**Autonomous mobile robot with a bellows-covered lift**

**Who and why**
- Assembly plants push product carriers between stations by hand. The robot drives under a carrier, lifts it and sets it down elsewhere.

**What it fits**
- Carriers have two flat steel runners, 60 mm wide and 518 mm over their outsides. Each runner is in two lengths, from 25 to 400 mm either side of the carrier's middle.
- Stations hold the runners' undersides 900 to 950 mm above the floor, with 800 mm clear between the legs.
- Charging dock: 48 V, 40 A, contacts 49 mm above the floor.

**Targets**
- Payload 350 kg, centred within 50 mm of the middle and up to 200 mm above the runners.
- Pass under a carrier with 50 mm clear; raise it 100 mm clear of any station, in 10 s at most.
- Accept a carrier standing 10 mm out of place, confirm that it is seated, and refuse an overload.
- 1.2 m/s; 5 % ramps with the lift down; turn on the spot within 1,300 mm.
- 12 h on a charge in mixed running.
- Own mass 270 kg at most.

**Surroundings and safety**
- Indoors, 5 to 50 °C, people all round.
- ISO 3691-4 for driverless trucks, EN 1570-1 for lifting tables, ISO 13854 for crushing gaps (120 mm for an arm).
- A dead robot can be pushed away and its lift lowered. Charging contacts are dead away from the dock.
- Covers come off singly for service.

**Business**
- 60 a year. A premium product: reliability comes before price, but tooling must pay for itself.
- We are a usual machine builder, with sheet-metal, welding, machining and assembly shops. Suppliers offer castings, mouldings, extrusions, printed parts, coatings, circuit boards and standard drives.

# The design

**What the station leaves me**

The lowest station sets the lowered height: 900 less 50, so nothing may stand above 850 mm. The highest sets the top: the runners must reach 1,050. If the parts that centre the carrier stand 22 mm above the bearing surface, I need 222 mm of stroke. I take 256. The rails then run from 811 to 1,067 mm, and the horns on them are at 833 when lowered.

Turning within 1,300 mm settles the drive. A steered wheel in front of a fixed rear axle would swing the far corners round a circle of about 1,750 mm. Two separately driven wheels at mid-length turn a 950 x 718 body, its corners chamfered by 42 mm, within 1,142 mm.

I calculate with 240 kg for the robot, so 590 kg laden.

**Six wheels on the foot of a ramp**

Drive wheels in the middle need casters at both ends. On a rigid frame with casters 345 mm either way, the drive wheels hang 345 x 0.05 / 2 = 8.6 mm in the air at the foot of a 5 % ramp. Springs would press them down, but springs set for the laden 1.5 kN would carry nearly two thirds of the empty robot.

So each drive sits on a bogie without a spring: wheel in front, caster behind, pivot 210 mm behind the middle and 90 mm up. Going forward, a centred load puts 60 % of the weight on the pivots and 44 % of that on the drive wheels, 26 % in all. In reverse the casters trail the other way and it drops to 21 %. The ramp swings the bogie by less than 2°; rubber stops allow 3°.

The laden ramp takes 590 x 9.81 x 0.07 = 405 N, rolling drag included. A 400 W servo of 1.27 Nm through 25:1 gives 30 Nm at a 200 mm wheel, so 600 N from the pair. In reverse the tyres grip with about 740 N at a friction of 0.6. At 1.2 m/s the motor turns at 2,865 of its 3,000 rpm. The gearbox's own tapered rollers carry the wheel.

The pivots lie so far back because of a stop in reverse. With the load raised and 50 mm aft, the body's centre is about 860 mm above the pivots and 179 mm ahead of them, so the front casters lift at 9.81 x 179 / 860 = 2.0 m/s². I estimate that spring brakes of 2 Nm would give up to 1.95, with nothing to spare. So the servos have brakes of 1.5 Nm, which give about 1.5; that must be tested. On the ramp each wheel's brake has to hold 590 x 9.81 x 0.05 x 0.1 / (2 x 25) = 0.58 Nm. The lift has the same servo, and its brake has to hold 11,100 x 0.01 / (2 pi x 20) = 0.88 Nm.

Weaker brakes need a longer way. The pair holds back with 2 x 1.5 x 25 / 0.1 = 750 N. Laden and down the ramp, rolling drag included, that leaves (750 - 590 x 9.81 x 0.03) / 590 = 0.98 m/s², so 0.74 m from 1.2 m/s. With 0.36 m for 0.3 s of reaction and 0.2 m to spare, the scanner fields for full speed have to be set to reach 1.3 m. The first robot's measured stop has to confirm them.

A hard forward stop with the load raised can put about 220 kg on a front caster. One rated at 200 would be overloaded, so all four are rated at 250.

**One screw for the lift**

Four upright screws would keep the platform level, but 222 mm of stroke, a 65 mm nut and a bearing don't fit into the 292 mm between the lift's deck and its lowered upper frame. Single scissors do, and need only one screw. Arms of 620 mm work from 20° to 49°.

The price is force at the bottom. Payload, platform and half the arms make 411 kg, and 411 x 9.81 / tan 20° = 11.1 kN. The same servo, a 20:1 gearbox and a 32 x 10 ball screw give 13.5 kN at rated torque. The crossbar travels 176 mm at 25 mm/s: 7 s.

The screw pulls, so it can't buckle. Thrust block, tube, motor plate and gearbox centre one another and hang on two pins, so the screw lines itself up with its nut. The welded deck needs two reamed holes for them, but no milled seat. Two spines take the pull back to the hinges, inside the deck.

The arms are 50.8 x 25.4 x 3 tube in S355. At the middle boss hole, the weld left out, bending and thrust make about 90 MPa with a centred load, and about 120 with the load 50 mm to one side. Welded frames stray by a couple of millimetres, so each bushed boss of the scissors has 2.5 mm a side for shim rings and play. Lowered, the load stands on four legs and not on the screw.

To refuse an overload I must weigh everything, so the lift stands on four 250 kg load cells alone, each with an overload stop.

**Catching the carrier**

Bevelled acetal blocks, 520 mm apart, centre the runners sideways and catch an error of 16 mm. Sloping horns on the rails do the same lengthwise. Four inductive sensors, 1 mm below the rails' top, confirm that the carrier is down.

**Making sixty**

Sixty a year pays for no moulds or castings. The chassis, deck, bogies and fixture are laser-cut steel, welded, with the pivots' bores reamed afterwards. The body's covers are folded 1.9 mm aluminium. Corner posts and display housing, with shapes that sheet can't take, are sintered PA12. Milling is kept for the pieces round the screw, the roller tracks and the acetal blocks.

A lithium iron phosphate battery, 48 V and 40 Ah, weighs 24 kg and lies low in the middle. Lead-acid of the same energy would add about 30 kg and use up the mass limit.

Servos, gearboxes, screw, casters, bellows, scanners and controls are bought. Two 270° scanners stand at opposite corners in a slot round the body. Charging current from the dock passes a contactor whose coil the dock feeds, so the contacts are dead elsewhere and a flat robot still charges.

Cables from the middle of the chassis enter the bays through split rubber plates, with their plugs on. The fixture's leads, except the antenna's, meet in one box, and a trunk goes down along the left scissor arms.

**Building it and getting back in**

The order is chassis, drives, electrics; then the lift, built aside and lowered in as a unit; then corners, rim, bellows and fixture. The battery slides in from the rear and the covers go on last, so each comes off alone. The lower ones slide onto shoulder screws; the upper ones slide under the rim.

For work under the platform, two steel props stand up from the top ring. Each carries about 2 kN and buckles at about 13.5 kN. A key switch opens the wheel brakes or the lift's, and a hexagon on the screw's free end winds a dead lift.

**Against the brief**

- Passing under: met, 67 mm at the lowest station, 41 mm each side.
- Raising: met, about 115 mm clear of the highest station, in about 7 s.
- Carrier 10 mm out, seating, overload: met for 16 mm; the scale is to be calibrated.
- Payload: met for the lift's drive, 13.5 kN against 11.1. Not shown for the arms: the fatigue life of their boss welds has to be worked out before release, and if it falls short they need thicker tube. Stability with the load 50 mm off is to be tested.
- Speed, ramp, turning: met, at 1.2 m/s, 600 N against 405 N, and 1,142 mm.
- 12 h: to be tested. Down to 10 % charge the battery allows a mean of 144 W. Driving laden on the flat at 1.2 m/s takes at least 214: 139 at the wheels, 56 for the controls, 19 for the wheel brakes. So the mean over the buyer's shift must be worked out first; if it is above 144 W, the battery must grow.
- Mass: I specify 210 kg, but my estimate from the pieces is nearer 240. Either meets 270; the first one gets weighed, and the specified figure must be corrected.
- 5 to 50 °C: the longest rim lens grows 0.65 mm at each end and has 1.2 mm. The closed electronics bays are to be tested hot.
- Crushing gap: met on the robot itself, 125 mm between the fixture's nose and the camera hood; missed at the carrier's runners, on which the rails must close. The safety controller must be set to let the lift move only while the scanners see nobody within arm's reach of the runners, and that place is to be assessed. Before release those fields still have to be worked out round the station's legs, and where a leg can hide a person from them, the station needs a guard. The model has neither these fields nor the guard.
- ISO 3691-4 and EN 1570-1: built for, to be assessed.
- Dead robot, dead contacts, single covers: met.
- Dock: met for the contacts, 49 mm up and rated 48 V, 40 A. The dock must also have a 24 V pilot contact, which the brief doesn't name. The battery's supplier has to confirm that it takes 40 A.
- Cost: not costed.

Weak spots:
- Raised and laden, the robot tips sideways at an estimated 0.23 g, or about 0.2 with the load 50 mm to one side, so it is held to 0.3 m/s and 0.5 m/s² there.
- At the lift's current limit the coupling sees 29 Nm against its rated 26; lifting itself needs 20. The limit must come down from 1.2 to 1.05 times the rated current, which gives 25 Nm.
- The bellows is the lift's only seal.
- The display stands 48 mm out of the front.

design.py (build123d, millimetres) builds the pieces and their assembly, and ends with product, the parts list, where each made piece names the folder of its shop programs. Part 1 of 6:

FILE: design.py
"""Autonomous mobile robot with a bellows-covered scissor lift and a carrier fixture. The display faces -y."""

import math
from functools import cache

from build123d import *


# ---------------------------------------------------------------- stock and standards
SKIN, LIGHT, MEDIUM, HEAVY = 1.9, 3.04, 4.76, 6.35  # sheet
PLATE_8, PLATE_10, PLATE_13, PLATE_16 = 7.94, 9.53, 12.7, 15.88  # plate
SKIN_R = 2  # inside radius of folds in the thinnest sheet
WALL = 3  # sintered pieces and acrylic
SEAM, LEAD_IN, VENT = 0.5, 0.5, 4
BOARD_T = 1.6
WASHER = 1.6  # ISO 7089, M8
PITCH = {3: 0.5, 4: 0.7, 5: 0.8, 6: 1, 8: 1.25, 10: 1.5}
TAP_DRILL = {3: 2.5, 4: 3.3, 5: 4.2, 6: 5, 8: 6.8, 10: 8.5}
CLEAR = {3: 3.4, 4: 4.5, 5: 5.5, 6: 6.6, 8: 9, 10: 11, 12: 12.5, 22: 22.3}  # 22.3: IEC 60947-5-1 push buttons
FLOAT = 5  # for an M4 screw where folded and welded pieces meet
X, Y, Z = Vector(1, 0, 0), Vector(0, 1, 0), Vector(0, 0, 1)
CUT = Mode.SUBTRACT

# ---------------------------------------------------------------- body of the base
HALF_W, HALF_L = 359, 475
SKIRT_Z, LEDGE_Z, HOOD_Z, CEILING_Z, SHOULDER_Z = 25, 138, 178, 222, 335
POST, POST_CHAMFER, POST_PROUD, POST_BLEND = 57, 42, 4, 2.5  # corner posts: leg, chamfer, step to the panels, round of the top edge
WEDGE, WING_SCREW, WING_SCREW_Z = 105, 138, (155, 205)  # from the corner to where the scan slot ends at its back wall
HOOD_LEG, HOOD_REACH, HOOD_WALL = 113, 151, 2  # the hood over each scanner
SCANNER_IN, SCANNER_D, SCANNER_Z = 62, 96, 93
RETURN = 30  # the lower covers' flange under the floor
TAB_W, TAB_H, TAB_HOLE, TAB_SCREW = 64, 20, 12, 22  # the covers' tabs on the slot's back wall
END_TAB_X, SIDE_TAB_Y = 150, 265
HOOD_SCREW, HOOD_SCREW_Z = 162, 195
END_FOOT_SCREWS, SIDE_FOOT_SCREWS, FOOT_SCREW_IN = (-210, -125, 125, 210), (-330, -205, 205, 330), 18
COLLAR_D, COLLAR_L = 5.5, 2.5  # shoulder of a DIN 923 M4 screw; the lower covers slide onto these
POST_FOOT_SCREWS = ((24, 46), (46, 24))
WINDOW_W, WINDOW_H, WINDOW_Z = 114, 28, 49  # for the low camera; at the rear for the charging contacts
POCKET_SCREW_X, POCKET_SCREW_IN, CHARGE_SCREW_X = 68, 40, 66
CUP_D, CUP_DEPTH, CUP_Y, CUP_Z = 88, 32, 275, 279  # stop button in each flank
CUP_LIP, CUP_PROUD, CUP_KEY, BUTTON_KEY = 4, 1.5, 6, 3.2
GUARD_HALF, GUARD_X, GUARD_FLANGE, GUARD_SCREW_Z = 195, 316, 28, (155, 185)
REAR_SWITCHES, SWITCH_CUP_D, SWITCH_CUP_DEPTH = (120, -120, -215, 215), 76, 20  # main switch, start button, brake release and charging socket, sunk in the rear cover

# ---------------------------------------------------------------- rim and bellows
RIM_W, RIM_L, RIM_LEAN, RIM_CHAMFER, RIM_LEG = 345, 457, 22, 32, 85
RIM_FOOT, RIM_SCREW_IN, LENS_PROUD = 41, 31, 2
LENS_GAP = 1.2  # between each end of a lens and its corner: room for the acrylic to grow when warm
LENS_SLEEVE_D, LENS_FLANGE_D, LENS_FLANGE, LENS_SLOT = 7, 14, 1, (11, 7.6)  # each lens screw is tightened on a sleeve, never on the acrylic
CUSHION, CUSHION_SQUEEZE = 1.5, 0.3  # a silicone washer under the sleeve's flange holds the lens with about 60 N
LENS_SLEEVE_L = WALL + CUSHION - CUSHION_SQUEEZE
END_RIM_SCREWS, SIDE_RIM_SCREWS = (-235, -100, 100, 235), (-340, -120, 120, 340)
CAP_SCREWS = ((40, 50), (50, 40))
GRILLE_RINGS, GRILLE_PITCH, GRILLE_HOLE, SPEAKER_D = 5, 2.8, 1.5, 30
SHIM, SHIM_W = 2.66, 18  # lifts the rim, so that the upper covers slide out from under it
SPACER_H = 40
RIM_BASE, TUCK = SHOULDER_Z - SKIN + SHIM, RIM_FOOT - SHIM_W  # a cover's shoulder reaches under the rim as far as the shim
FELT_T, FELT_W, FELT_IN = 1, 12, 8  # presses the shoulder onto the top ring
RIM_Z = SHOULDER_Z - SKIN + SPACER_H + LIGHT
BELLOWS_W, BELLOWS_L, FOLD_DEPTH, CLOTH = 288, 393, 25, 1
FOLDS = (8, 9, 10, 11, 12, 14, 16, 18, 20, 23, 25, 34)  # from the foot up: each fold is opened by the weight of those below
LAP_W, LAP_T, CLOSING_SEAM = 28, 1.5, 10
CLAMP_IN, CLAMP_W = 3.5, 15
FOOT_CLAMP_SCREWS = [(s * 299, y) for s in (-1, 1) for y in (-290, 0, 290)] + [(x, s * 404) for s in (-1, 1) for x in (-210, 210)]
EDGE_SCREW_X, EDGE_SCREW_Y = 277, 383
SIDE_EDGE_SCREWS, END_EDGE_SCREWS = (-340, -170, 0, 170, 340), (-231, -77, 77, 231)
LED_L, LED_W, LED_IN = 480, 10, 18

# ---------------------------------------------------------------- display
SCREEN_TILT, SCREEN_OUT, SCREEN_Z = 23, 52, 254
SCREEN_TOP, SCREEN_BOTTOM, SCREEN_H, BEZEL = 138, 111, 148, 7
BUMP_FOOT, BUMP_TOP, BUMP_H, BUMP_BACK, BUMP_SET, BUMP_BLEND = 69, 64, 185, 54, 5, 4
PANEL_W, PANEL_H, PANEL_UP = 165, 100, 76  # 7 inch panel
SCREEN_SCREWS = [(s * 94, z) for s in (-1, 1) for z in (272, 312)]
CAMERA_W, CAMERA_H, CAMERA_SCREWS, CAMERA_UP, CAMERA_PLUG = 90, 25, 45, 166, -51
PLUG_WAY = (13, 24)  # passes a moulded USB plug, type C or A

# ---------------------------------------------------------------- chassis
FLOOR_Z = SKIRT_Z + SKIN
FLOOR_TOP = FLOOR_Z + MEDIUM
RING_TOP = SHOULDER_Z - SKIN
RING_Z = RING_TOP - MEDIUM
FRAME_IN, FRAME_CHAMFER = 9, 32
WEB_X, WELL_Y = 235, 392
WEB_OUT, WALL_OUT = WEB_X + MEDIUM, WELL_Y + MEDIUM
END_DEPTH, SIDE_DEPTH = HALF_L - POST_PROUD - WALL_OUT, HALF_W - POST_PROUD - WEB_OUT
BULKHEAD_Y, TUNNEL = 250, 89
ARCH_Y, ARCH_Z = BULKHEAD_Y + MEDIUM, 139  # a web's opening over its rocker's caster
STAY_Z, STAY_Y = (113, 131), (423, 445)  # a stay's head on the end wall, and its foot on the floor
SHELF_Y, SHELF_W, SHELF_Z = 220, 70, 195
SHELF_TOP = SHELF_Z + PLATE_13
CABLE_TRAY, CABLE_TRAY_SCREW = (68, 212), (50, 200)
WHEEL_NOTCH = 170
HATCH_HALF, HATCH_SCREWS = 108, [(s * 99, z) for s in (-1, 1) for z in (150, 208)]
BATTERY_W, BATTERY_L, BATTERY_H = 170, 500, 158
BATTERY_Y, BATTERY_Z = ARCH_Y - BATTERY_L / 2, FLOOR_TOP + SKIN
BATTERY_LANE, MOUTH_Y, MOUTH_FLARE = BATTERY_W / 2 + SEAM, 404, 12
BATTERY_SCREW_X, CLAMP_SCREW_X, CLAMP_UP = 62, 100, 70
CASTER_X, CASTER_Y, CASTER_H, CASTER_D, TRAIL, CASTER_SWEEP, CASTER_PLATE = 175, 345, 130, 100, 30, 90, 4
CASTER_HOLES = [(x, y) for x in (-40, 40) for y in (-30, 30)]  # 80 x 60 plate
CELL_X, CELL_L, CELL_H, CELL_PAD, CELL_HOLES, CELL_LOAD, CELL_STOP = 92, 128, 31, 3, (15, 40), 115, 95
SCANNER_HOLES, SCANNER_PLUG = ((0, -17), (0, 17)), (5, 18)
PILLARS, PILLAR_L, PILLAR_HOLE = ((-36, 52), (46, -42), (25, 58)), 75, 6.4  # three threaded rods level each scanner
FENCE_D = 4
FENCE = [(x, (SCANNER_D + FENCE_D) / 2) for x in (4, 33)]  # two pins along its back set its heading
IMU_AT, IMU_HOLES = (160, -150), 22

# ---------------------------------------------------------------- wheel drives
WHEEL_D, WHEEL_W, WHEEL_X, HUB_D, HUB_BORE, HUB_DISC = 200, 40, 290, 176, 160, 8
AXLE_Z, HUB_WINDOW, HUB_WINDOW_PCD, BOND = WHEEL_D / 2, 24, 116, 0.1
SERVO, SERVO_SPIGOT, SERVO_PCD, SERVO_SHAFT = 60, 50, 70, 14  # 60 mm servo flange
SERVO_FLANGE, SERVO_BODY, SERVO_BRAKE, SERVO_END = 8, 85, 117, 139
SERVO_PLUG, ENCODER_PLUG, PLUG_H = 65, 128, 44
SERVO_X, ROCKER_X, OUTPUT_X = 232, 243, 295
GEARBOX_D, GEARBOX_FLANGE, GEARBOX_PCD, OUTPUT_PCD, OUTPUT_PILOT = 88, 120, 104, 48, 30
# Each rocker is a bogie with the drive wheel in front of its pivot and a caster behind, so the drive wheels carry a quarter of the weight, empty or laden.
# The body stands on the front casters and the two pivots. These lie so far back that a brake stop in reverse, about 1.5 m/s2, leaves the casters down with the full load at any height and up to 50 aft.
PIVOT_Y, PIVOT_Z, ROCKER_SWING = 210, 90, 3  # follows a change of slope of 8 %
TAIL_Y, TAIL_Z = 305, (85, 125)
CASTER_ARM_Y, BOGIE_SHELF = 283, (55, 39)
SPRING_Y, SPRING_X, SEAT_Z, SEAT_W, SEAT_END = -135, 277, 96, 50, 301  # rubber springs end its swing
SPRING_TRAVEL, BUMP_L, DROOP_RING, RUBBER_BORE, RUBBER_D = 18, 65, 8, 9.6, 27
SPRING_TOP = SEAT_Z + SPRING_TRAVEL + BUMP_L
WHEEL_RATIO, LIFT_RATIO = 25, 20

# ---------------------------------------------------------------- scissor lift
ARM, ARM_W, ARM_H, ARM_WALL, ARM_END = 620, 25.4, 50.8, 3, 26
ANGLE, ANGLE_LOW, ANGLE_HIGH = 25, 20, 49  # at the bottom the nose stays 125 over the camera hood, ISO 13854
CROSS_TUBE_D, INNER_TUBES, OUTER_TUBES = 41.275, (-110, 240), (-140, 110)  # from the middle pivot rearward
BOSS_D, BOSS_L, BOSS_BORE, BOSS_HOLE, BOSS_PLATE_D = 31.75, 36, 23, 32, 64
PIN_D, PIN_HEAD, PIN_HEAD_H, RUNNING, PRESS = 20, 28, 4, 0.04, 0.04
PIN_SHORT, SLIP = 0.5, 0.02  # a pin ends short of what its washer clamps; its play in a roller
BUSH_L, BUSH_FLANGE, BUSH_FLANGE_D, END_PLAY = 16.5, 1.5, 30, 1
SHIM_PACK, SHIM_BORE = 2, 20.1  # DIN 988 rings at each side of a scissor boss, picked at assembly from 0 to 4 thick, take up what the weldments stray
JOURNAL = BOSS_L + 2 * (BUSH_FLANGE + SHIM_PACK) + END_PLAY
ROCKER_BOSS_X = WEB_OUT + JOURNAL / 2 - SHIM_PACK  # a rocker runs against its web's boss, and has both packs outside
ROLLER_D, ROLLER_BORE, ROLLER_W, ROLLER_GAP = 40, 17, 21, 3  # NUTR17
INNER_X = 144
OUTER_X = INNER_X + (BOSS_L + JOURNAL) / 2
GUIDE_WASHER_X, GUIDE_WASHER_D, SIDE_PLAY = INNER_X + JOURNAL / 2 + ROLLER_W, 56, 0.25  # the crossbar is guided on its tracks' outer faces
LOW_TRACK_X = GUIDE_WASHER_X - SIDE_PLAY - PLATE_16 / 2
TOP_TRACK_X = OUTER_X - BOSS_L / 2 - ROLLER_GAP - ROLLER_W / 2
DECK_Z = SHELF_TOP + CELL_H
DECK_TOP = DECK_Z + MEDIUM
DECK_W, DECK_FRONT, DECK_REAR = 232, -335, 388
DECK_FLANGE, DECK_BEAM, DECK_BEAM_HALF = 28, 45, 175  # its flanges are deeper between the cell shelves
AXIS_H = 40  # pivots and screw over the deck, upper pivots under their frame
AXIS_Z = DECK_TOP + AXIS_H
HINGE_Y, LUG_BACK = 315, 38
SLIDER_Y, LOW_Y, HIGH_Y = (HINGE_Y - ARM * math.cos(math.radians(a)) for a in (ANGLE, ANGLE_LOW, ANGLE_HIGH))
TOP_AXIS_Z = AXIS_Z + ARM * math.sin(math.radians(ANGLE))
MIDDLE_Y, MIDDLE_Z = (HINGE_Y + SLIDER_Y) / 2, (AXIS_Z + TOP_AXIS_Z) / 2
TRACK_Y, TRACK_L, TRACK_H, TRACK_SLOT, TRACK_PLAY, TRACK_SCREW = (LOW_Y + HIGH_Y) / 2, 266, 72, 220, 0.2, 122
BAR_DEPTH, BAR_H, BAR_END_H, BAR_SOCKET = 50, 70, 52, 35
BAR_HALF = INNER_X - JOURNAL / 2
BAR_SET_SCREW, GROOVE_D, GROOVE_W = BAR_HALF - BAR_SOCKET / 2, 18, 9
SCREW_D, LEAD, NUT_D, NUT_L, NUT_FLANGE, NUT_FLANGE_T, NUT_PCD = 32, 10, 50, 65, 80, 14, 65  # nut to DIN 69051
STOP_L, LEG_X, LEG_Y = 20, 215, 178  # posts end the stroke at the top; at the bottom the load stands on four legs
LEG_L = 2 * AXIS_H + ARM * math.sin(math.radians(ANGLE_LOW))
# Bearings, coupling and gearbox are centred by one another, and hang on two pins, so that the screw lines itself up with its nut.
THRUST_Y = HIGH_Y + BAR_DEPTH / 2 + STOP_L
BLOCK_W, BLOCK_H, BLOCK_L, BLOCK_THREAD, BLOCK_FLOAT = 108, 72, 50, 20, 1
BLOCK_HOLES = [(x, z) for x in (-38, 38) for z in (-26, 26)]
BLOCK_PIN_D, BLOCK_PIN_DEPTH, BLOCK_PIN_Y = 16, 20, THRUST_Y + BLOCK_L / 2  # pressed into the block up to its shoulder; its thick step runs in the spine
KEEPER_GROOVE, KEEPER_FORK, KEEPER_COLLAR, KEEPER_HOLES = 14, 16, 4, [(32, s * 8) for s in (-1, 1)]  # a fork on the spine stands in the pin's groove
THRUST_BEARING = (25, 52, 15)  # 7205 B
BELL_D, BELL_BORE, BELL_L, BELL_SEAT, BELL_WINDOW = THRUST_BEARING[1] - SLIP, 44, 86, 4, 12
BELL_Y = THRUST_Y + BLOCK_L - BELL_SEAT
BEARING_Y = BELL_Y - 2 * THRUST_BEARING[2]
LOCK_NUT_T, COUPLING_D, COUPLING_L, COUPLING_HUB, SCREW_END_D = 12, 40, 66, 25, 16
COUPLING_Y, MOTOR_PLATE_Y, MOTOR_PLATE_W = BELL_Y + LOCK_NUT_T + 2, BELL_Y + BELL_L - BELL_SEAT, 96
LIFT_GEAR_Y, LIFT_GEAR_L, LIFT_GEAR_SPIGOT, LIFT_GEAR_PCD = MOTOR_PLATE_Y + PLATE_16, 84, 40, 52
GEAR_SCREW_SINK, GEAR_SCREW_ROOM = 9.5, 10
TIE_SLEEVE = BELL_L - 2 * BELL_SEAT
SPINE_X, SPINE_Y, SPINE_H, REAR_TUBE = BLOCK_W / 2 + BLOCK_FLOAT, THRUST_Y - 3, 66, (31.75, 50.8)
SWITCH_X, SWITCH_L, SWITCH_TAB, SWITCH_GAP = 92, 36, 12, 3  # each is set by its nuts to trip 1 before the stop; from the lower one the lift creeps down onto its legs
SWITCH_Y = (LOW_Y - BAR_DEPTH / 2 - SWITCH_GAP, HIGH_Y + BAR_DEPTH / 2 + SWITCH_GAP)
SWITCH_FOOT, SWITCH_HOLES = 23, [(s * 8, 15) for s in (-1, 1)]
FRAME_Z = TOP_AXIS_Z + AXIS_H
FRAME_W, FRAME_FRONT, FRAME_REAR, FRAME_WINDOW = 228, -345, 356, (102, 315)
# Two service props lie on the top ring, EN 1570-1. With the lift up they are stood on their soles, and the upper frame creeps down 12 at low current onto their shoulders, over the tenons.
PROP_X, PROP_Y, PROP_PIVOT_H, PROP_H, PROP_LEAN = 248, 90, 14, 432, 20  # face of the lug, pivot ahead of the middle and over the ring, shoulders over and beyond the pivot
PROP_W, PROP_TOE, PROP_HEAD, TENON_W, TENON_H, PROP_NOTCH = 18, 32, 32, 10, 7, 16
PROP_COLLAR, PROP_PLAY = 10, 0.6  # shoulder of a DIN 923 M8 x 10 screw, which only guides it
PROP_SWING = math.degrees(math.acos(-PROP_PIVOT_H / math.hypot(PROP_HEAD / 2 - PROP_LEAN, PROP_H)) - math.atan2(PROP_HEAD / 2 - PROP_LEAN, PROP_H))
CRANK_FLATS, CRANK_L = 19, 16  # a hexagon on the ball screw's free end winds a dead lift up or down
TRUNK_X, TRUNK_Y = 75, 275  # where the platform's cables come down
TOP_SADDLE, LOW_SADDLE, SADDLE_H, SADDLE_EAR = (10, TRUNK_Y), (118, 175), 11, 13  # hold their ends
ARM_TIES = (45, 175), (150, 200)  # tie them along the left outer and inner arm

# ---------------------------------------------------------------- platform and fixture
PLATFORM_W, PLATFORM_L = 290, 396
PLATFORM_Z = FRAME_Z + PLATE_8
PLATFORM_TOP = PLATFORM_Z + PLATE_8
PLATFORM_SCREWS = [(s * 170, y) for s in (-1, 1) for y in (0, 250)]  # under the tray
TRAY_W, TRAY_FRONT, TRAY_REAR, TRAY_H, TRAY_R = 243, -347, 378, 35, 3.5
TRAY_TOP = PLATFORM_TOP + TRAY_H
TRAY_BOLTS = [(s * x, y) for s in (-1, 1) for x, y in ((200, -327), (200, -293), (215, -141), (215, 141))]
SLEEVE_D, SLEEVE_BORE = 15.875, 10
STATION_Y, MEMBER_W, MEMBER_Z, COVER_BOLT_X = 213, 100, 662, 122  # two cross members, each with two uprights
UPRIGHT_X, UPRIGHT_KNEE, UPRIGHT_Z, SLOPE_FOOT, SLOPE_TOP, STEP_Z = 250, 676, 789, 193, 208, 772
GROMMET_W, GROMMET_H, GROMMET_Z = 40, 13, 649
ENTRY_X, ENTRY_Z, ENTRY_D = 233, 750, 10  # where a sensor's cable enters its upright
RAIL_X, RAIL_T, RAIL_Z, RAIL_END, HORN_Z, HORN_FOOT, HORN_TIP = 210, PLATE_8, 861, 428, 883, 21, 6
PAD_HALF, PAD_X, PAD_R, RELIEF, LEG_U, LEG_Z, WINDOW_R = 49, 294, 12, 4.5, 61, 713, 3
TAB_U, TAB_BEND_Z, TAB_L, TAB_ANGLE = 135, 816, 90, 8
SENSOR_U, SENSOR_SLOT, SENSOR_SLOT_Z, SENSOR_PLATE_Z, SENSOR_L, SENSOR_PLUG = 177, 22, 762, 843, 54, 36
SENSOR_SUNK = 1  # the carrier never touches a sensor, and lies well inside its sure range of 3.2
TIE_U, GUARD_TIES, POST_TIE_Z = 96, (44, 76), 795  # the ties of its lead: on the strut, up the guard, on the post
BEAD_L, BEAD_LEG, BEADS_X, BEAD_Z = 42, 4, (50, 136, 222), 738  # stitch welds
PLUG_THREAD = 8  # M12 connector, IEC 61076-2-101
GUIDE_X, GUIDE_W, GUIDE_H, GUIDE_TOE, GUIDE_FLAT, GUIDE_SCREW = 260, 32, 19, 7, 17, 35
GUIDE_SCREW_X = GUIDE_X + GUIDE_W - 11
BOX_W, BOX_H, BOX_D, BOX_LID, BOX_Z, BOX_BUTTON, BOX_RESET, BOX_SCREW = 56, 108, 34, 10, 728, 24, -14, 38
LAMP_D, LAMP_BASE, LAMP_Z = 56, 24, 706
NOSE_HALF, NOSE_Y, NOSE_H, NOSE_BUTTON = 32, -490, 39, 21
STEM_X, STEM_Z, STEM_L = -138, 618, 40
ANTENNA_Y, ANTENNA_D, ANTENNA_H = 319, 104, 48
HUB_BOX_AT, HUB_BOX_HOLES, HUB_BOX_W, HUB_BOX_H = (0, STATION_Y), 72, 60, 22  # terminal box under the rear cross cover
HUB_BOX_PITCH, HUB_BOX_ROW, HUB_HATCH = 18, 14, (106, 40)

# ---------------------------------------------------------------- electronics
BAY_Z, BAY_H, BAY_FROM, BAY_TO = 277, 88, -386, 200  # the plates keep clear of the top ring's weld
BAY_SCREWS = [(x, z) for x in (-379, -168, 80) for z in (-36, 36)]
WHEEL_DRIVER_AT, MIDDLE_AT, BAY_END_AT, DIN_AT, DIN_L, DIN_HOLES = 145, -110, 345, -273, 200, 85
DRIVER_W, DRIVER_H, DRIVER_D, DRIVER_HOLES = 96, 76, 34, 43
DIN_DEPTH, DIN_PITCH = 66, 9
DIN_ROWS = (  # widths along the right and the left rail
    {"charge contactor": 36, "fuse": 18, "converter": 32, "contactor 1": 36, "contactor 2": 36, "precharge relay": 18, "terminals": 18},
    {"ethernet": 32, "safety": 90, "speed monitor": 36, "brake relay": 36})
MODULE_W = {**DIN_ROWS[0], **DIN_ROWS[1]}
POWER_BOARD, INTERFACE_BOARD, BOARD_HOLE_IN, BOARD_SPACER = (110, 84), (130, 84), 5, 8
COMPUTER_X, INTERFACE_X, COMPUTER_HOLES, EAR = 140, -135, 76, 6
COMPUTER_SOCKETS = {  # end, height over its base, place across
    "supply": (1, 20, -20), "drives": (1, 34, 0), "ethernet": (1, 30, 25), "low camera": (-1, 38, -8), "inertial": (-1, 18, -14), "battery": (-1, 28, -14),
    "display": (-1, 38, 12), "high camera": (-1, 30, 24), "interface": (-1, 32, 35), "antenna": (-1, 20, 4)}
POWER_SOCKETS = {"battery": (-45, -18), "contactors": (-45, 14), "converter": (-25, 0), "precharge": (-30, 34),
                 "right drive": (-10, -14), "left drive": (7, -14), "lift drive": (24, -14), "controls": (44, -18), "interface": (44, 18)}
INTERFACE_SOCKETS = {"cell 1": (-39, -35), "cell 2": (-13, -35), "cell 3": (13, -35), "cell 4": (39, -35),
                     "supply": (-46, 35), "lights": (-24, 35), "speaker 1": (0, 35), "speaker 2": (18, 35), "usb": (42, 35)}
POLE_PITCH, PEG, LED_PAD = 10, (6.2, -3.2), 234  # Mini-Fit Sr. plugs; a Mega-Fit socket's pegs; the strips' wire pads
GLAND_W, GLAND_H, GLAND_PITCH, GLAND_Z = 96, 42, 13, 244
SLIT = 0.4  # entry plates and the webs' grommets are slit, so that a finished lead goes in with its plugs on
MOTOR_WINDOW, RING_SLOT_Y = (42, 55, 163), WALL_OUT + 12
SCANNER_WAYS, SCANNER_WAY_D = {-1: (-210, 80), 1: (165, 165)}, 25  # through the right and the left web; passes an M12 plug beside a lead
FUSE_BOX_AT, FUSE_BOX_H, FUSE_BOX_D, FUSE_BOX_ROW = (-3 * GLAND_PITCH, 302), 40, 26, -8  # the charging fuses, on the rear wall
SOCKET_L = 28


# ================================================================ modelling helpers
def seat(point, way, x_dir=None):
    """A place whose z points along way."""
    return Plane(Vector(point), x_dir=x_dir, z_dir=way).location


def circle_of(pcd, count, start=0):
    return [(pcd / 2 * math.cos(a), pcd / 2 * math.sin(a)) for a in (math.radians(start + 360 * k / count) for k in range(count))]


def corner_holes(size, inset):
    return [(i * (size[0] / 2 - inset), j * (size[1] / 2 - inset)) for i in (-1, 1) for j in (-1, 1)]


def quartered(points):
    return [(i * x, j * y) for x, y in points for i in (-1, 1) for j in (-1, 1)]


def octagon(w, l, c):
    return [(w - c, -l), (w, c - l), (w, l - c), (w - c, l), (c - w, l), (-w, l - c), (-w, c - l), (c - w, -l)]


def oblong(x0, x1, y0, y1, r=0):
    return [(x0, y0, r), (x1, y0, r), (x1, y1, r), (x0, y1, r)]


def mirrored(half):
    """A whole outline from its right half."""
    return [*half, *[(-p[0], *p[1:]) for p in reversed(half)]]


def outline(points, plane=Plane.XY):
    """The sketch of a polygon; a third number rounds that corner."""
    if sum(a[0] * b[1] - b[0] * a[1] for a, b in zip(points, [*points[1:], points[0]])) < 0:
        points = points[::-1]
    with BuildSketch(plane) as sketch:
        Polygon(*[p[:2] for p in points], align=None)
        for x, y, r in (p for p in points if len(p) > 2 and p[2]):
            fillet(sketch.vertices().sort_by_distance((x, y, 0))[0], r)
    return sketch.sketch


def slot(length, width, plane=Plane.XY):
    with BuildSketch(plane) as sketch:
        SlotOverall(length, width)
    return sketch.sketch


def folded(path, t, r, plane):
    """The section of folded sheet: t thick to the right of path, with inside radius r."""
    ways = [(Vector(b) - Vector(a)).normalized() for a, b in zip(path, path[1:])]
    near, far = [], []
    for point, before, after in zip(path, [ways[0], *ways], [*ways, ways[-1]]):
        turn = before.cross(after).Z
        other = Vector(point) + (before + after).cross(Z) * (t / (1 + before.dot(after)))
        radii = (0, 0) if abs(turn) < 1e-6 else (r, r + t) if turn > 0 else (r + t, r)
        near.append((*point, radii[0]))
        far.append((other.X, other.Y, radii[1]))
    return outline(near + far[::-1], plane)


def upright(y):
    """The x-z plane at y; it extrudes toward -y."""
    return Plane.XZ.offset(-y)


def block(x0, x1, y0, y1, z0, z1, mode=Mode.ADD):
    with Locations(((x0 + x1) / 2, (y0 + y1) / 2, (z0 + z1) / 2)):
        Box(abs(x1 - x0), abs(y1 - y0), abs(z1 - z0), mode=mode)


def rounds(d, points, start, end, plane=Plane.XY, mode=Mode.ADD):
    """Cylinders at points of a plane, from start to end along its normal."""
    with Locations(*[plane.location * Pos(x, y, (start + end) / 2) for x, y in points]):
        Cylinder(d / 2, abs(end - start), mode=mode)


def holes(d, points, start, end, plane=Plane.XY):
    rounds(d, points, start, end, plane, CUT)


def tapped(d, points, depth, plane):
    """Blind metric threads into the face that plane lies on, drilled two pitches deeper."""
    holes(d, points, 0, -depth, plane)
    holes(TAP_DRILL[d], points, 0, -depth - 2 * PITCH[d], plane)


def turned(profile, mode=Mode.ADD):
    """A body round z from (radius, z) points."""
    revolve(outline(profile, Plane.XZ), Axis.Z, mode=mode)


def hexagon(flats, z0, z1, mode=Mode.ADD):
    extrude(outline(circle_of(flats / math.cos(math.radians(30)), 6), Plane.XY.offset(z0)), z1 - z0, mode=mode)


def keyed(d, z0, z1, mode=Mode.ADD):
    """A shaft with its DIN 6885 key, 5 wide, or the bore for it."""
    rounds(d, ON_AXIS, z0, z1, mode=mode)
    block(-2.5, 2.5, 0, d / 2 + 2, z0, z1, mode)


ON_AXIS = [(0, 0)]


# ================================================================ chassis: one weldment
def rim_screws():
    """Screws through the lenses' sleeves and shims into the top ring."""
    ends = [(x, s * (RIM_L - RIM_SCREW_IN)) for s in (-1, 1) for x in END_RIM_SCREWS]
    return ends + [(s * (RIM_W - RIM_SCREW_IN), y) for s in (-1, 1) for y in SIDE_RIM_SCREWS]


def foot_screws():
    """Shoulder screws under the floor, onto which the lower covers slide."""
    ends = [(x, s * (HALF_L - POST_PROUD - FOOT_SCREW_IN)) for s in (-1, 1) for x in END_FOOT_SCREWS]
    return ends + [(s * (HALF_W - POST_PROUD - FOOT_SCREW_IN), y) for s in (-1, 1) for y in SIDE_FOOT_SCREWS]


def tab_screws_along(tab_x):
    return [s * tab_x + k * TAB_SCREW for s in (-1, 1) for k in (-1, 1)]


CORNER_SCREWS = quartered([(HALF_W - u, HALF_L - v) for u, v in POST_FOOT_SCREWS])
RIM_CORNER_SCREWS = quartered([(RIM_W - u, RIM_L - v) for u, v in CAP_SCREWS])
TAB_ROWS = (LEDGE_Z + TAB_HOLE, CEILING_Z - TAB_HOLE)


def make_floor_plate():
    with BuildPart() as part:
        extrude(outline(octagon(HALF_W - FRAME_IN, HALF_L - FRAME_IN, FRAME_CHAMFER)), MEDIUM)
        for s in (-1, 1):
            block(s * (WEB_OUT + 2), s * HALF_W, -WHEEL_NOTCH, WHEEL_NOTCH, 0, MEDIUM, CUT)
            extrude(outline(oblong(-72, 72, s * 25, s * 220, 20)), MEDIUM, mode=CUT)  # closed by the battery's tray
            holes(6, [(s * (SCANNER_IN - HALF_W + x), s * (SCANNER_IN - HALF_L + y)) for x, y in PILLARS], 0, MEDIUM)
        holes(2 * CASTER_SWEEP, quartered([(CASTER_X, CASTER_Y)]), 0, MEDIUM)
        holes(22, quartered([(CELL_X + CELL_STOP, SHELF_Y)]), 0, MEDIUM)  # for the key of the overload stops
        holes(4, foot_screws() + CORNER_SCREWS, 0, MEDIUM)
        holes(FLOAT, [(s * POCKET_SCREW_X, POST_PROUD + POCKET_SCREW_IN - HALF_L) for s in (-1, 1)], 0, MEDIUM)
        holes(4, [(IMU_AT[0] + s * IMU_HOLES, IMU_AT[1]) for s in (-1, 1)], 0, MEDIUM)
    return part.part


def gland_window(plane, more=0):
    w, h = GLAND_W / 2 + more, GLAND_H / 2 + more
    return outline(oblong(-w, w, -h, h, 6 + more), plane)


def make_web(hand):
    """A side wall of the chassis and of the lift's well; hand -1 is the robot's right."""
    side = Plane.YZ.offset(-MEDIUM / 2)
    plan = [(ARCH_Y, FLOOR_TOP), (ARCH_Y, ARCH_Z, 6), (WALL_OUT, ARCH_Z), (WALL_OUT, RING_Z), (-WALL_OUT, RING_Z), (-WALL_OUT, CASTER_H), (-ARCH_Y, CASTER_H), (-ARCH_Y, FLOOR_TOP)]
    with BuildPart() as part:
        extrude(outline(plan, side), MEDIUM)
        extrude(outline(oblong(-MOTOR_WINDOW[0], *MOTOR_WINDOW, 6), side), MEDIUM, mode=CUT)
        extrude(gland_window(side.shift_origin((-MEDIUM / 2, 0, BAY_Z))), MEDIUM, mode=CUT)
        holes(BOSS_HOLE, [(PIVOT_Y, PIVOT_Z)], 0, MEDIUM, side)
        holes(SCANNER_WAY_D, [SCANNER_WAYS[hand]], 0, MEDIUM, side)
        cover = [(y, z) for y in tab_screws_along(SIDE_TAB_Y) for z in TAB_ROWS]
        guard = [(s * (GUARD_HALF + GUARD_FLANGE - 11), z) for s in (-1, 1) for z in GUARD_SCREW_Z]
        bay = [(hand * x, BAY_Z + z) for x, z in BAY_SCREWS + [(BAY_END_AT + s * DRIVER_HOLES, 0) for s in (-1, 1)]]
        corners = [(hand * (HALF_L - HOOD_SCREW), HOOD_SCREW_Z), *[(hand * (WING_SCREW - HALF_L), z) for z in WING_SCREW_Z]]
        holes(4, cover + guard + bay + corners, 0, MEDIUM, side)
    return part.part


def make_right_web():
    return make_web(-1)


def make_left_web():
    return make_web(1)


def make_end_wall():
    """With the battery's doorway, a cable window, and threads for the computer and the interface board, or for the charging fuses."""
    face = upright(0)
    with BuildPart() as part:
        half = [(TUNNEL, SHELF_Z, 6), (TUNNEL, CASTER_H), (WEB_X - 35, CASTER_H), (WEB_X - 18, STAY_Z[0]), (WEB_X, STAY_Z[0]), (WEB_X, RING_Z)]
        extrude(outline(mirrored(half), face), MEDIUM)
        extrude(gland_window(face.shift_origin((0, 0, GLAND_Z))), MEDIUM, mode=CUT)
        cover = [(x, z) for x in tab_screws_along(END_TAB_X) for z in TAB_ROWS]
        corners = [(HOOD_SCREW - HALF_W, HOOD_SCREW_Z), *[(HALF_W - WING_SCREW, z) for z in WING_SCREW_Z]]
        holes(4, cover + HATCH_SCREWS + corners, 0, MEDIUM, face)
        holes(4, [(COMPUTER_X + s * COMPUTER_HOLES, BAY_Z) for s in (-1, 1)], 0, MEDIUM, face)
        holes(4, [(FUSE_BOX_AT[0] + s * DRIVER_HOLES, FUSE_BOX_AT[1]) for s in (-1, 1)], 0, MEDIUM, face)
        holes(3, [(INTERFACE_X + x, BAY_Z + z) for x, z in corner_holes(INTERFACE_BOARD, BOARD_HOLE_IN)], 0, MEDIUM, face)
    return part.part


def make_floor_stay():
    """Hangs a corner of the floor, and the scanner on it, from the end wall; it is arched round the caster."""
    (low, high), (inner, outer) = STAY_Z, STAY_Y
    with BuildPart() as part:
        plan = [(WALL_OUT, low), (inner, low - inner + WALL_OUT, 15), (inner, FLOOR_TOP), (outer, FLOOR_TOP), (outer, high, 35), (WALL_OUT, high)]
        extrude(outline(plan, Plane.YZ), MEDIUM / 2, both=True)
    return part.part


def make_bulkhead():
    """Its x runs outward."""
    half, height = (WEB_X - TUNNEL) / 2, SHELF_Z - FLOOR_TOP
    face = upright(MEDIUM / 2)
    with BuildPart() as part:
        extrude(outline(oblong(-half, half, 0, height), face), MEDIUM)
        extrude(slot(100, 30, face.shift_origin((0, MEDIUM / 2, height - 32))), MEDIUM, mode=CUT)
        holes(5, [(CLAMP_SCREW_X - TUNNEL - half, SKIN + CLAMP_UP)], 0, MEDIUM, face)
    return part.part


def make_caster_shelf():
    inner = TUNNEL + 6 - CASTER_X
    with BuildPart() as part:
        extrude(outline(oblong(inner, WEB_X - CASTER_X, ARCH_Y - CASTER_Y, WELL_Y - CASTER_Y), Plane.XY.offset(-PLATE_8 / 2)), PLATE_8)
        holes(8, CASTER_HOLES, -PLATE_8, PLATE_8)
    return part.part


def make_cell_shelf():
    """Its y runs toward the nearer end of the robot."""
    half, (x, y) = SHELF_W / 2, CABLE_TRAY_SCREW
    with BuildPart() as part:
        extrude(outline(mirrored([(WEB_X, -half), (WEB_X, half), (CELL_X - 10, half), (CELL_X - 30, -5, 8)])), PLATE_13)
        holes(10, [(s * (CELL_X + u), 0) for s in (-1, 1) for u in CELL_HOLES], 0, PLATE_13)
        holes(8, [(s * (CELL_X + CELL_STOP), 0) for s in (-1, 1)], 0, PLATE_13)
        holes(4, [(s * x, y - SHELF_Y) for s in (-1, 1)], 0, PLATE_13)
    return part.part


def make_cable_tray():
    """Keeps the cables off the battery; they are tied to its slots."""
    w, l = CABLE_TRAY
    with BuildPart() as part:
        extrude(outline(oblong(-w, w, -l, l, 6)), SKIN)
        for x, y in quartered([(30, y) for y in (55, 70, 145, 160)]):
            extrude(slot(50, 5, Plane.XY.shift_origin((x, y, 0))), SKIN, mode=CUT)
        holes(FLOAT, quartered([CABLE_TRAY_SCREW]), 0, SKIN)
    return part.part


def make_spring_shelf(root, t, hole):
    with BuildPart() as part:
        tip = SEAT_END - SPRING_X
        extrude(outline([(root - SPRING_X, -SEAT_W / 2), (tip, -SEAT_W / 2, 12), (tip, SEAT_W / 2, 12), (root - SPRING_X, SEAT_W / 2)]), t)
        holes(hole, ON_AXIS, 0, t)
    return part.part


def make_spring_bracket():
    return make_spring_shelf(WEB_OUT, PLATE_10, 10)


def make_top_ring():
    with BuildPart() as part:
        extrude(outline(octagon(HALF_W - FRAME_IN, HALF_L - FRAME_IN, FRAME_CHAMFER)), MEDIUM)
        extrude(outline(oblong(-WEB_X, WEB_X, -WELL_Y, WELL_Y, 2)), MEDIUM, mode=CUT)
        for s in (-1, 1):
            for y, half in ((-245, 120), (0, 55), (245, 120)):  # air and cable ways over the bays; the props stand between them
                extrude(outline(oblong(s * (PROP_X + 2), s * (PROP_X + 42), y - half, y + half, 12)), MEDIUM, mode=CUT)
            extrude(slot(90, 12, Plane.XY.shift_origin((0, s * RING_SLOT_Y, 0))), MEDIUM, mode=CUT)
        holes(4, rim_screws() + RIM_CORNER_SCREWS + FOOT_CLAMP_SCREWS, 0, MEDIUM)
    return part.part


def make_battery_tray():
    """Its bottom runs out to the floor's rear edge, so the battery meets no step."""
    half, side, front, rear = BATTERY_LANE + SKIN, 25, BATTERY_Y - BATTERY_L / 2 + 10, HALF_L - FRAME_IN
    with BuildPart() as part:
        extrude(folded([(half, side), (half, 0), (-half, 0), (-half, side)], SKIN, SKIN_R, upright(rear)), rear - front)
        for s in (-1, 1):
            block(s * (BATTERY_LANE - SKIN_R - SEAM), s * half, MOUTH_Y, rear, 0, side, CUT)
    return part.part


def make_battery_guide():
    """One side of the tray's flared mouth."""
    length = HALF_L - FRAME_IN - MOUTH_Y - 4
    with BuildPart() as part:
        extrude(outline([(0, 0), (6, 0), (MOUTH_FLARE + 7, 20), (MOUTH_FLARE + 7, length), (MOUTH_FLARE, length, 3)]), PLATE_13 / 2, both=True)
    return part.part


def make_battery_clamp():
    """A strap across the battery's rear face, screwed from behind to it and to both bulkheads."""
    half = CLAMP_SCREW_X + 10
    with BuildPart() as part:
        extrude(outline(oblong(-half, half, -11, 11, 4)), LIGHT)
        holes(CLEAR[6], [(s * x, 0) for x in (BATTERY_SCREW_X, CLAMP_SCREW_X) for s in (-1, 1)], 0, LIGHT)
    return part.part


def make_scanner_bracket():
    """Sits between nuts on three pillars; the lower nuts keep its level when a scanner is changed. z = 0 is its top."""
    with BuildPart() as part:
        extrude(outline([(-45, 61, 8), (-45, 42, 8), (-14, -30, 15), (38, -51, 8), (55, -51, 8), (55, -20, 20), (36, 67, 9)]), -MEDIUM)
        holes(CLEAR[5], SCANNER_HOLES, 0, -MEDIUM)
        holes(PILLAR_HOLE, PILLARS, 0, -MEDIUM)
        holes(FENCE_D, FENCE, 0, -MEDIUM)
    return part.part


def make_bay_plate():
    """Carries a side's drivers, and spreads their heat into the web."""
    with BuildPart() as part:
        extrude(outline(oblong(BAY_FROM, BAY_TO, -BAY_H / 2, BAY_H / 2, 4)), HEAVY)
        extrude(gland_window(Plane.XY, 5), HEAVY, mode=CUT)
        holes(FLOAT, BAY_SCREWS, 0, HEAVY)
        drivers = [(x + s * DRIVER_HOLES, 0) for x in (WHEEL_DRIVER_AT, MIDDLE_AT) for s in (-1, 1)]
        holes(4, drivers + [(DIN_AT + s * DIN_HOLES, 0) for s in (-1, 1)], 0, HEAVY)
        holes(3, [(MIDDLE_AT + x, y) for x, y in corner_holes(POWER_BOARD, BOARD_HOLE_IN)], 0, HEAVY)
    return part.part


def make_board(size):
    with BuildPart() as part:
        extrude(outline(oblong(-size[0] / 2, size[0] / 2, -size[1] / 2, size[1] / 2)), BOARD_T)
        holes(3.2, corner_holes(size, BOARD_HOLE_IN), 0, BOARD_T)
    return part.part


def make_power_board():
    with BuildPart() as part:
        add(make_board(POWER_BOARD))
        holes(3, [(x + s * PEG[0], y + PEG[1]) for name, (x, y) in POWER_SOCKETS.items() if "drive" in name for s in (-1, 1)], 0, BOARD_T)
    return part.part


def make_interface_board():
    return make_board(INTERFACE_BOARD)


def make_led_strip():
    with BuildPart() as part:
        extrude(outline(oblong(-LED_L / 2, LED_L / 2, -LED_W / 2, LED_W / 2)), BOARD_T)
    return part.part


# ================================================================ covers
# A panel's origin is on the floor under the middle of its face: x runs along it, y inward.
def panel(corner, depth, tab_x, upper, shoulder=0):
    """One of the folded covers below or above the scan slot; corner is half the robot's size along it."""
    half, back, fold = corner - POST - SEAM, depth - SKIN, SKIN + SKIN_R
    if upper:
        path = [(back, CEILING_Z - TAB_H), (back, CEILING_Z), (0, CEILING_Z), (0, SHOULDER_Z), (shoulder, SHOULDER_Z)]
    else:
        path = [(RETURN, SKIRT_Z), (0, SKIRT_Z), (0, LEDGE_Z), (back, LEDGE_Z), (back, LEDGE_Z + TAB_H)]
    with BuildPart() as part:
        extrude(folded(path, SKIN, SKIN_R, Plane.YZ), half, both=True)
        edges = (-half, -tab_x - TAB_W / 2, TAB_W / 2 - tab_x, tab_x - TAB_W / 2, tab_x + TAB_W / 2, half)
        for x0, x1 in zip(edges[::2], edges[1::2]):  # all but two tabs
            block(x0, x1, depth - fold - SEAM, depth, 0, SHOULDER_Z, CUT)
        for s in (-1, 1):  # mitres against the corners
            mitre = [(s * half, fold + SEAM), (s * (corner - WEDGE - SEAM), depth), (s * half, depth)]
            extrude(outline(mitre), SHOULDER_Z, mode=CUT)
        holes(FLOAT, [(x, TAB_ROWS[upper]) for x in tab_screws_along(tab_x)], 0, SKIN, upright(depth))
    return part.part


def scanner_notch(x, hand):
    """Opens a ledge round the scanner that stands at x; hand points to the corner."""
    y, r = SCANNER_IN - POST_PROUD, SCANNER_D / 2 + 1.5
    holes(2 * r, [(x, y)], LEDGE_Z - SKIN, LEDGE_Z)
    block(x - hand * r, x + hand * r, y, SIDE_DEPTH, LEDGE_Z - SKIN, LEDGE_Z, CUT)


def foot_slots(places):
    """Open slots with a flared mouth, so that a lower cover comes off while the robot stands on the floor."""
    half, flare = COLLAR_D / 2 + 0.75, 4
    for x in places:
        notch = mirrored([(half, FOOT_SCREW_IN - 5, half - 0.5), (half, RETURN - flare), (half + flare, RETURN)])
        extrude(outline(notch, Plane.XY.offset(SKIRT_Z).shift_origin((x, 0, SKIRT_Z))), SKIN, mode=CUT)


def make_lower_end_cover():
    with BuildPart() as part:
        add(panel(HALF_W, END_DEPTH, END_TAB_X, False))
        scanner_notch(SCANNER_IN - HALF_W, -1)
        extrude(outline(oblong(-WINDOW_W / 2, WINDOW_W / 2, WINDOW_Z - WINDOW_H / 2, WINDOW_Z + WINDOW_H / 2, 1), upright(SKIN)), SKIN, mode=CUT)
        foot_slots(END_FOOT_SCREWS)
    return part.part


CHARGE_SCREWS = [(s * CHARGE_SCREW_X, WINDOW_Z) for s in (-1, 1)]


def make_lower_rear_cover():
    """Carries the charging contacts, and takes them out of the battery's way when it comes off."""
    with BuildPart() as part:
        add(make_lower_end_cover())
        holes(CLEAR[4], CHARGE_SCREWS, 0, SKIN, upright(SKIN))
    return part.part


def make_lower_side_cover():
    with BuildPart() as part:
        add(panel(HALF_L, SIDE_DEPTH, SIDE_TAB_Y, False))
        scanner_notch(HALF_L - SCANNER_IN, 1)
        wheel = GUARD_HALF - SKIN - 1
        block(-wheel, wheel, HALF_W - POST_PROUD - GUARD_X + SKIN + 1, SIDE_DEPTH, LEDGE_Z - SKIN, LEDGE_Z, CUT)
        foot_slots(SIDE_FOOT_SCREWS)
    return part.part

def upper_end_cover():
    return panel(HALF_W, END_DEPTH, END_TAB_X, True, HALF_L - POST_PROUD - RIM_L + TUCK)


def make_upper_front_cover():
    with BuildPart() as part:
        add(upper_end_cover())
        holes(CLEAR[4], SCREEN_SCREWS, 0, SKIN, upright(SKIN))
        extrude(slot(110, 50, upright(SKIN).shift_origin((0, SKIN, CUP_Z + 6))), SKIN, mode=CUT)  # the display's cables
    return part.part


def cup_hole(d, x):
    """With a notch for the cup's key; its lip covers both."""
    r = d / 2 - CUP_LIP + SEAM / 2
    holes(2 * r, [(x, CUP_Z)], 0, SKIN, upright(SKIN))
    block(x - (CUP_KEY + SEAM) / 2, x + (CUP_KEY + SEAM) / 2, 0, SKIN, CUP_Z, CUP_Z + r + CUP_LIP / 2, CUT)


def make_upper_rear_cover():
    with BuildPart() as part:
        add(upper_end_cover())
        for x in REAR_SWITCHES:
            cup_hole(SWITCH_CUP_D, x)
    return part.part


def make_upper_side_cover():
    with BuildPart() as part:
        add(panel(HALF_L, SIDE_DEPTH, SIDE_TAB_Y, True, HALF_W - POST_PROUD - RIM_W + TUCK))
        cup_hole(CUP_D, CUP_Y)
    return part.part


def make_wheel_guard():
    """Closes the scan slot round the wheel."""
    face, back, end = HALF_W - POST_PROUD - GUARD_X, SIDE_DEPTH - SKIN, GUARD_HALF + GUARD_FLANGE
    path = [(end, back), (GUARD_HALF, back), (GUARD_HALF, face), (-GUARD_HALF, face), (-GUARD_HALF, back), (-end, back)]
    with BuildPart() as part:
        extrude(folded(path, SKIN, SKIN_R, Plane.XY.offset(LEDGE_Z + SEAM)), CEILING_Z - LEDGE_Z - 2 * SEAM)
        holes(FLOAT, [(s * (end - 11), z) for s in (-1, 1) for z in GUARD_SCREW_Z], 0, SKIN, upright(SIDE_DEPTH))
    return part.part


def make_hatch():
    with BuildPart() as part:
        extrude(outline(oblong(-HATCH_HALF, HATCH_HALF, LEDGE_Z + 1, CEILING_Z - 4, 3), upright(0)), SKIN)
        holes(FLOAT, HATCH_SCREWS, 0, SKIN, upright(0))
    return part.part


# A corner's origin is on the floor at the corner of the 950 x 718 rectangle; hand is +1 where +x runs inward.
BACK_U, BACK_V = HALF_W - WEB_OUT, HALF_L - WALL_OUT
KNEE = POST_PROUD + SKIN + SKIN_R + SEAM
POST_FACE = [(KNEE, POST), (0, POST), (0, POST_CHAMFER), (POST_CHAMFER, 0), (POST, 0), (POST, KNEE)]


def corner_slab(points, hand, z0, z1, mode=Mode.ADD):
    extrude(outline([(hand * u, v) for u, v in points], Plane.XY.offset(z0)), z1 - z0, mode=mode)


def corner_shell(hand, z0, z1):
    """The chamfered outer wall of a corner."""
    bevel = POST_CHAMFER + WALL * math.tan(math.radians(22.5))
    inside = [(POST - WALL, KNEE), (POST - WALL, WALL), (bevel, WALL), (WALL, bevel), (WALL, POST - WALL), (KNEE, POST - WALL)]
    corner_slab(POST_FACE + inside, hand, z0, z1)


def corner_flange(hand, z, t, reach, screws):
    """A flange that fills the gap between the covers' mitres out to reach."""
    along = lambda depth: POST + (WEDGE - POST) * (reach - KNEE) / (depth - KNEE)
    corner_slab([*POST_FACE, (along(BACK_V), reach), (reach, along(BACK_U))], hand, z, z + t)
    holes(FLOAT, [(hand * u, v) for u, v in screws], z, z + t)


def corner_foot(hand):
    corner_flange(hand, SKIRT_Z, SKIN, RETURN + POST_PROUD, POST_FOOT_SCREWS)


def corner_head(hand):
    corner_flange(hand, RING_TOP, SHIM, SCANNER_IN, [(HALF_W - RIM_W + u, HALF_L - RIM_L + v) for u, v in CAP_SCREWS])


def post_brow(post):
    """The three top edges of a post's face."""
    return [e for e in post.faces().sort_by(Axis.Z)[-1].outer_wire().edges() if abs(e.center().X) + e.center().Y < POST]


def make_blind_post():
    """A corner without a scanner."""
    with BuildPart() as part:
        corner_shell(-1, SKIRT_Z, SHOULDER_Z)
        corner_foot(-1)
        corner_head(-1)
        fillet(post_brow(part), POST_BLEND)
    return part.part


def wing(depth, hand):
    """Closes the end of a scan slot, from a blind post to the back wall; drawn in the frame of that slot's covers, with x = 0 at the corner."""
    slope, back = (WEDGE - POST) / (depth + POST_PROUD - KNEE), depth - SKIN
    path = [(hand * (POST + slope), KNEE - POST_PROUD + 1), (hand * (WEDGE - SKIN * slope), back), (hand * (WING_SCREW + 12), back)]
    with BuildPart() as part:
        extrude(folded(path[::-hand], SKIN, SKIN_R, Plane.XY.offset(LEDGE_Z - 4)), CEILING_Z - LEDGE_Z + 8)
        holes(FLOAT, [(hand * WING_SCREW, z) for z in WING_SCREW_Z], 0, SKIN, upright(depth))
    return part.part


def make_end_wing():
    return wing(END_DEPTH, -1)


def make_side_wing():
    return wing(SIDE_DEPTH, 1)


def make_scanner_skirt():
    with BuildPart() as part:
        corner_shell(1, SKIRT_Z, LEDGE_Z)
        corner_slab([*POST_FACE, (SCANNER_IN - 2, KNEE + 5), (KNEE + 5, POST + 1)], 1, LEDGE_Z - WALL, LEDGE_Z)
        holes(SCANNER_D + 3, [(SCANNER_IN, SCANNER_IN)], LEDGE_Z - WALL, LEDGE_Z)
        corner_foot(1)
    return part.part


def make_scanner_post():
    """The upper corner, which reaches down over the scanner's optics."""
    with BuildPart() as part:
        corner_shell(1, HOOD_Z, SHOULDER_Z)
        corner_slab(POST_FACE, 1, HOOD_Z, HOOD_Z + HOOD_WALL)
        corner_head(1)
        fillet(post_brow(part), POST_BLEND)
    return part.part


def make_scanner_hood():
    """Shades the scanner from above, between its post and the chassis."""
    top, u, v, flank = CEILING_Z - SEAM, BACK_U, BACK_V, HOOD_REACH - HOOD_LEG + POST_PROUD
    plan = [(POST_PROUD, POST), (KNEE, POST), (POST, KNEE), (POST, POST_PROUD), (HOOD_LEG, POST_PROUD), (HOOD_REACH, flank), (HOOD_REACH, v),
            (u, v), (u, HOOD_REACH), (flank, HOOD_REACH), (POST_PROUD, HOOD_LEG)]
    with BuildPart() as part:
        corner_slab(plan, 1, HOOD_Z, top)
        with BuildSketch(Plane.XY.offset(HOOD_Z + HOOD_WALL)):
            add(outline(plan))
            offset(amount=-HOOD_WALL, kind=Kind.INTERSECTION)
        extrude(amount=top - HOOD_Z, mode=CUT)
        block(HOOD_REACH - HOOD_WALL, HOOD_SCREW + 9, v - WALL, v, HOOD_Z, top)  # tabs on the end wall and the web
        block(u - WALL, u, HOOD_REACH - HOOD_WALL, HOOD_SCREW + 9, HOOD_Z, top)
        holes(FLOAT, [(HOOD_SCREW, HOOD_SCREW_Z)], 0, WALL, upright(v))
        holes(FLOAT, [(HOOD_SCREW, HOOD_SCREW_Z)], u - WALL, u, Plane.YZ)
    return part.part


def cup(d, floor_r, depth):
    """Sinks a button into its cover. Its lip lies on the sheet's face and takes the blow; a key stops it from turning."""
    r, body, bore = d / 2, d / 2 - CUP_LIP, CLEAR[22] / 2
    with BuildPart() as part:
        turned([(bore, -depth), (floor_r, -depth), (body - 2, CUP_PROUD), (r, CUP_PROUD, 1), (r, 0), (body, 0), (body, -2 * SKIN),
                (floor_r + 2.2, -depth - WALL), (bore, -depth - WALL)])
        block(-CUP_KEY / 2, CUP_KEY / 2, body - 1, body + CUP_LIP / 2, -2 * SKIN, 0)
        block(-BUTTON_KEY / 2, BUTTON_KEY / 2, 0, bore + 1.8, -depth - WALL, -depth, CUT)  # keyway to IEC 60947-5-1
    return part.part


def make_stop_cup():
    return cup(CUP_D, 32, CUP_DEPTH)


def make_switch_cup():
    return cup(SWITCH_CUP_D, 27, SWITCH_CUP_DEPTH)


def make_camera_pocket():
    half, z0, z1, back = WINDOW_W / 2, WINDOW_Z - WINDOW_H / 2, WINDOW_Z + WINDOW_H / 2, 8 + CAMERA_H
    with BuildPart() as part:
        block(-half - WALL, half + WALL, SKIN + 0.2, back + WALL, FLOOR_TOP, z1 + WALL)
        block(-half, half, 0, back, z0, z1, CUT)
        for s in (-1, 1):
            block(s * half, s * (POCKET_SCREW_X + 7), back - 6, POCKET_SCREW_IN + 7, FLOOR_TOP, FLOOR_TOP + 13)
        holes(5, [(s * POCKET_SCREW_X, POCKET_SCREW_IN) for s in (-1, 1)], FLOOR_TOP, FLOOR_TOP + 10)  # M4 inserts
        holes(CLEAR[3], [(s * CAMERA_SCREWS / 2, WINDOW_Z) for s in (-1, 1)], 0, -WALL, upright(back))
        w, h = PLUG_WAY
        extrude(outline(oblong(-half, w - half, WINDOW_Z - h / 2, WINDOW_Z + h / 2, 2), upright(back)), -WALL, mode=CUT)
    return part.part


# ================================================================ rim
RIM_H = RIM_Z - RIM_BASE
RIM_SLOPE = math.atan2(RIM_LEAN, RIM_H)
TOP_PLATE = octagon(RIM_W - RIM_LEAN - 2, RIM_L - RIM_LEAN - 2, RIM_CHAMFER - 1)


def rim_lens(half, screws):
    """A tinted strip over the LEDs; its origin is at the rim's foot."""
    with BuildPart() as part:
        extrude(folded([(RIM_FOOT, 0), (-LENS_PROUD, 0), (RIM_LEAN - LENS_PROUD, RIM_H)], WALL, WALL, Plane.YZ), half - RIM_LEG - LENS_GAP, both=True)
        for x in screws:  # the acrylic grows more than the steel under it
            extrude(slot(*LENS_SLOT, Plane.XY.shift_origin((x, RIM_SCREW_IN, 0))), WALL, mode=CUT)
    return part.part


def make_end_lens():
    return rim_lens(RIM_W, END_RIM_SCREWS)


def make_side_lens():
    return rim_lens(RIM_L, SIDE_RIM_SCREWS)


def make_lens_sleeve():
    """Stands on the shim and takes a screw's force; z = 0 is its foot."""
    bore, r, flange, top = CLEAR[4] / 2, LENS_SLEEVE_D / 2, LENS_FLANGE_D / 2, LENS_SLEEVE_L + LENS_FLANGE
    with BuildPart() as part:
        turned([(bore, 0), (r - 0.2, 0), (r, 0.2), (r, LENS_SLEEVE_L), (flange, LENS_SLEEVE_L), (flange, top), (bore, top)])
    return part.part


def shim(half, screws):
    with BuildPart() as part:
        extrude(outline(oblong(RIM_LEG + SEAM - half, half - RIM_LEG - SEAM, RIM_FOOT - SHIM_W, RIM_FOOT, 2)), -SHIM)
        holes(FLOAT, [(x, RIM_SCREW_IN) for x in screws], 0, -SHIM)
    return part.part


def make_end_shim():
    return shim(RIM_W, END_RIM_SCREWS)


def make_side_shim():
    return shim(RIM_L, SIDE_RIM_SCREWS)


def cap_plan(inset, z, grow=0):
    """The plan of a rim corner at height z, inset from its sloping faces."""
    d, far = RIM_LEAN * z / RIM_H + inset, RIM_LEG + grow
    c = RIM_CHAMFER - inset * (2 - math.sqrt(2))
    return outline([(d + c, d), (far, d), (far, far), (d, far), (d, d + c)], Plane.XY.offset(z))


GRILLE_AT = (RIM_CHAMFER + RIM_LEAN) / 2
GRILLE = Plane((GRILLE_AT, GRILLE_AT, RIM_H / 2), x_dir=(1, -1, 0), z_dir=(-RIM_H, -RIM_H, 2 * RIM_LEAN))
SPEAKER_BACK = 3.5


def make_rim_corner():
    """With the loudspeaker grille in its chamfer; the origin is the corner of the rim's foot."""
    inset = WALL / math.cos(RIM_SLOPE)
    with BuildPart() as part:
        loft([cap_plan(0, 0), cap_plan(0, RIM_H)], ruled=True)
        loft([cap_plan(inset, WALL, 2), cap_plan(inset, RIM_H, 2)], ruled=True, mode=CUT)
        block(RIM_FOOT + 20, RIM_LEG, RIM_FOOT, RIM_LEG, 0, WALL, CUT)
        block(RIM_FOOT, RIM_LEG, RIM_FOOT + 20, RIM_LEG, 0, WALL, CUT)
        rebate = [(RIM_W + x, RIM_L + y) for x, y in octagon(RIM_W - RIM_LEAN - 1.6, RIM_L - RIM_LEAN - 1.6, RIM_CHAMFER - 1)]
        extrude(outline(rebate, Plane.XY.offset(RIM_H - LIGHT - 0.2)), LIGHT + 1, mode=CUT)  # for the top plate
        rounds(SPEAKER_D + 3, ON_AXIS, -1, -SPEAKER_BACK, GRILLE)  # the speaker's seat
        grille = ON_AXIS + [p for ring in range(1, GRILLE_RINGS + 1) for p in circle_of(2 * ring * GRILLE_PITCH, 6 * ring)]
        holes(GRILLE_HOLE, grille, 1, -SPEAKER_BACK - 1, GRILLE)
        holes(CLEAR[4], CAP_SCREWS, 0, WALL)
    return part.part
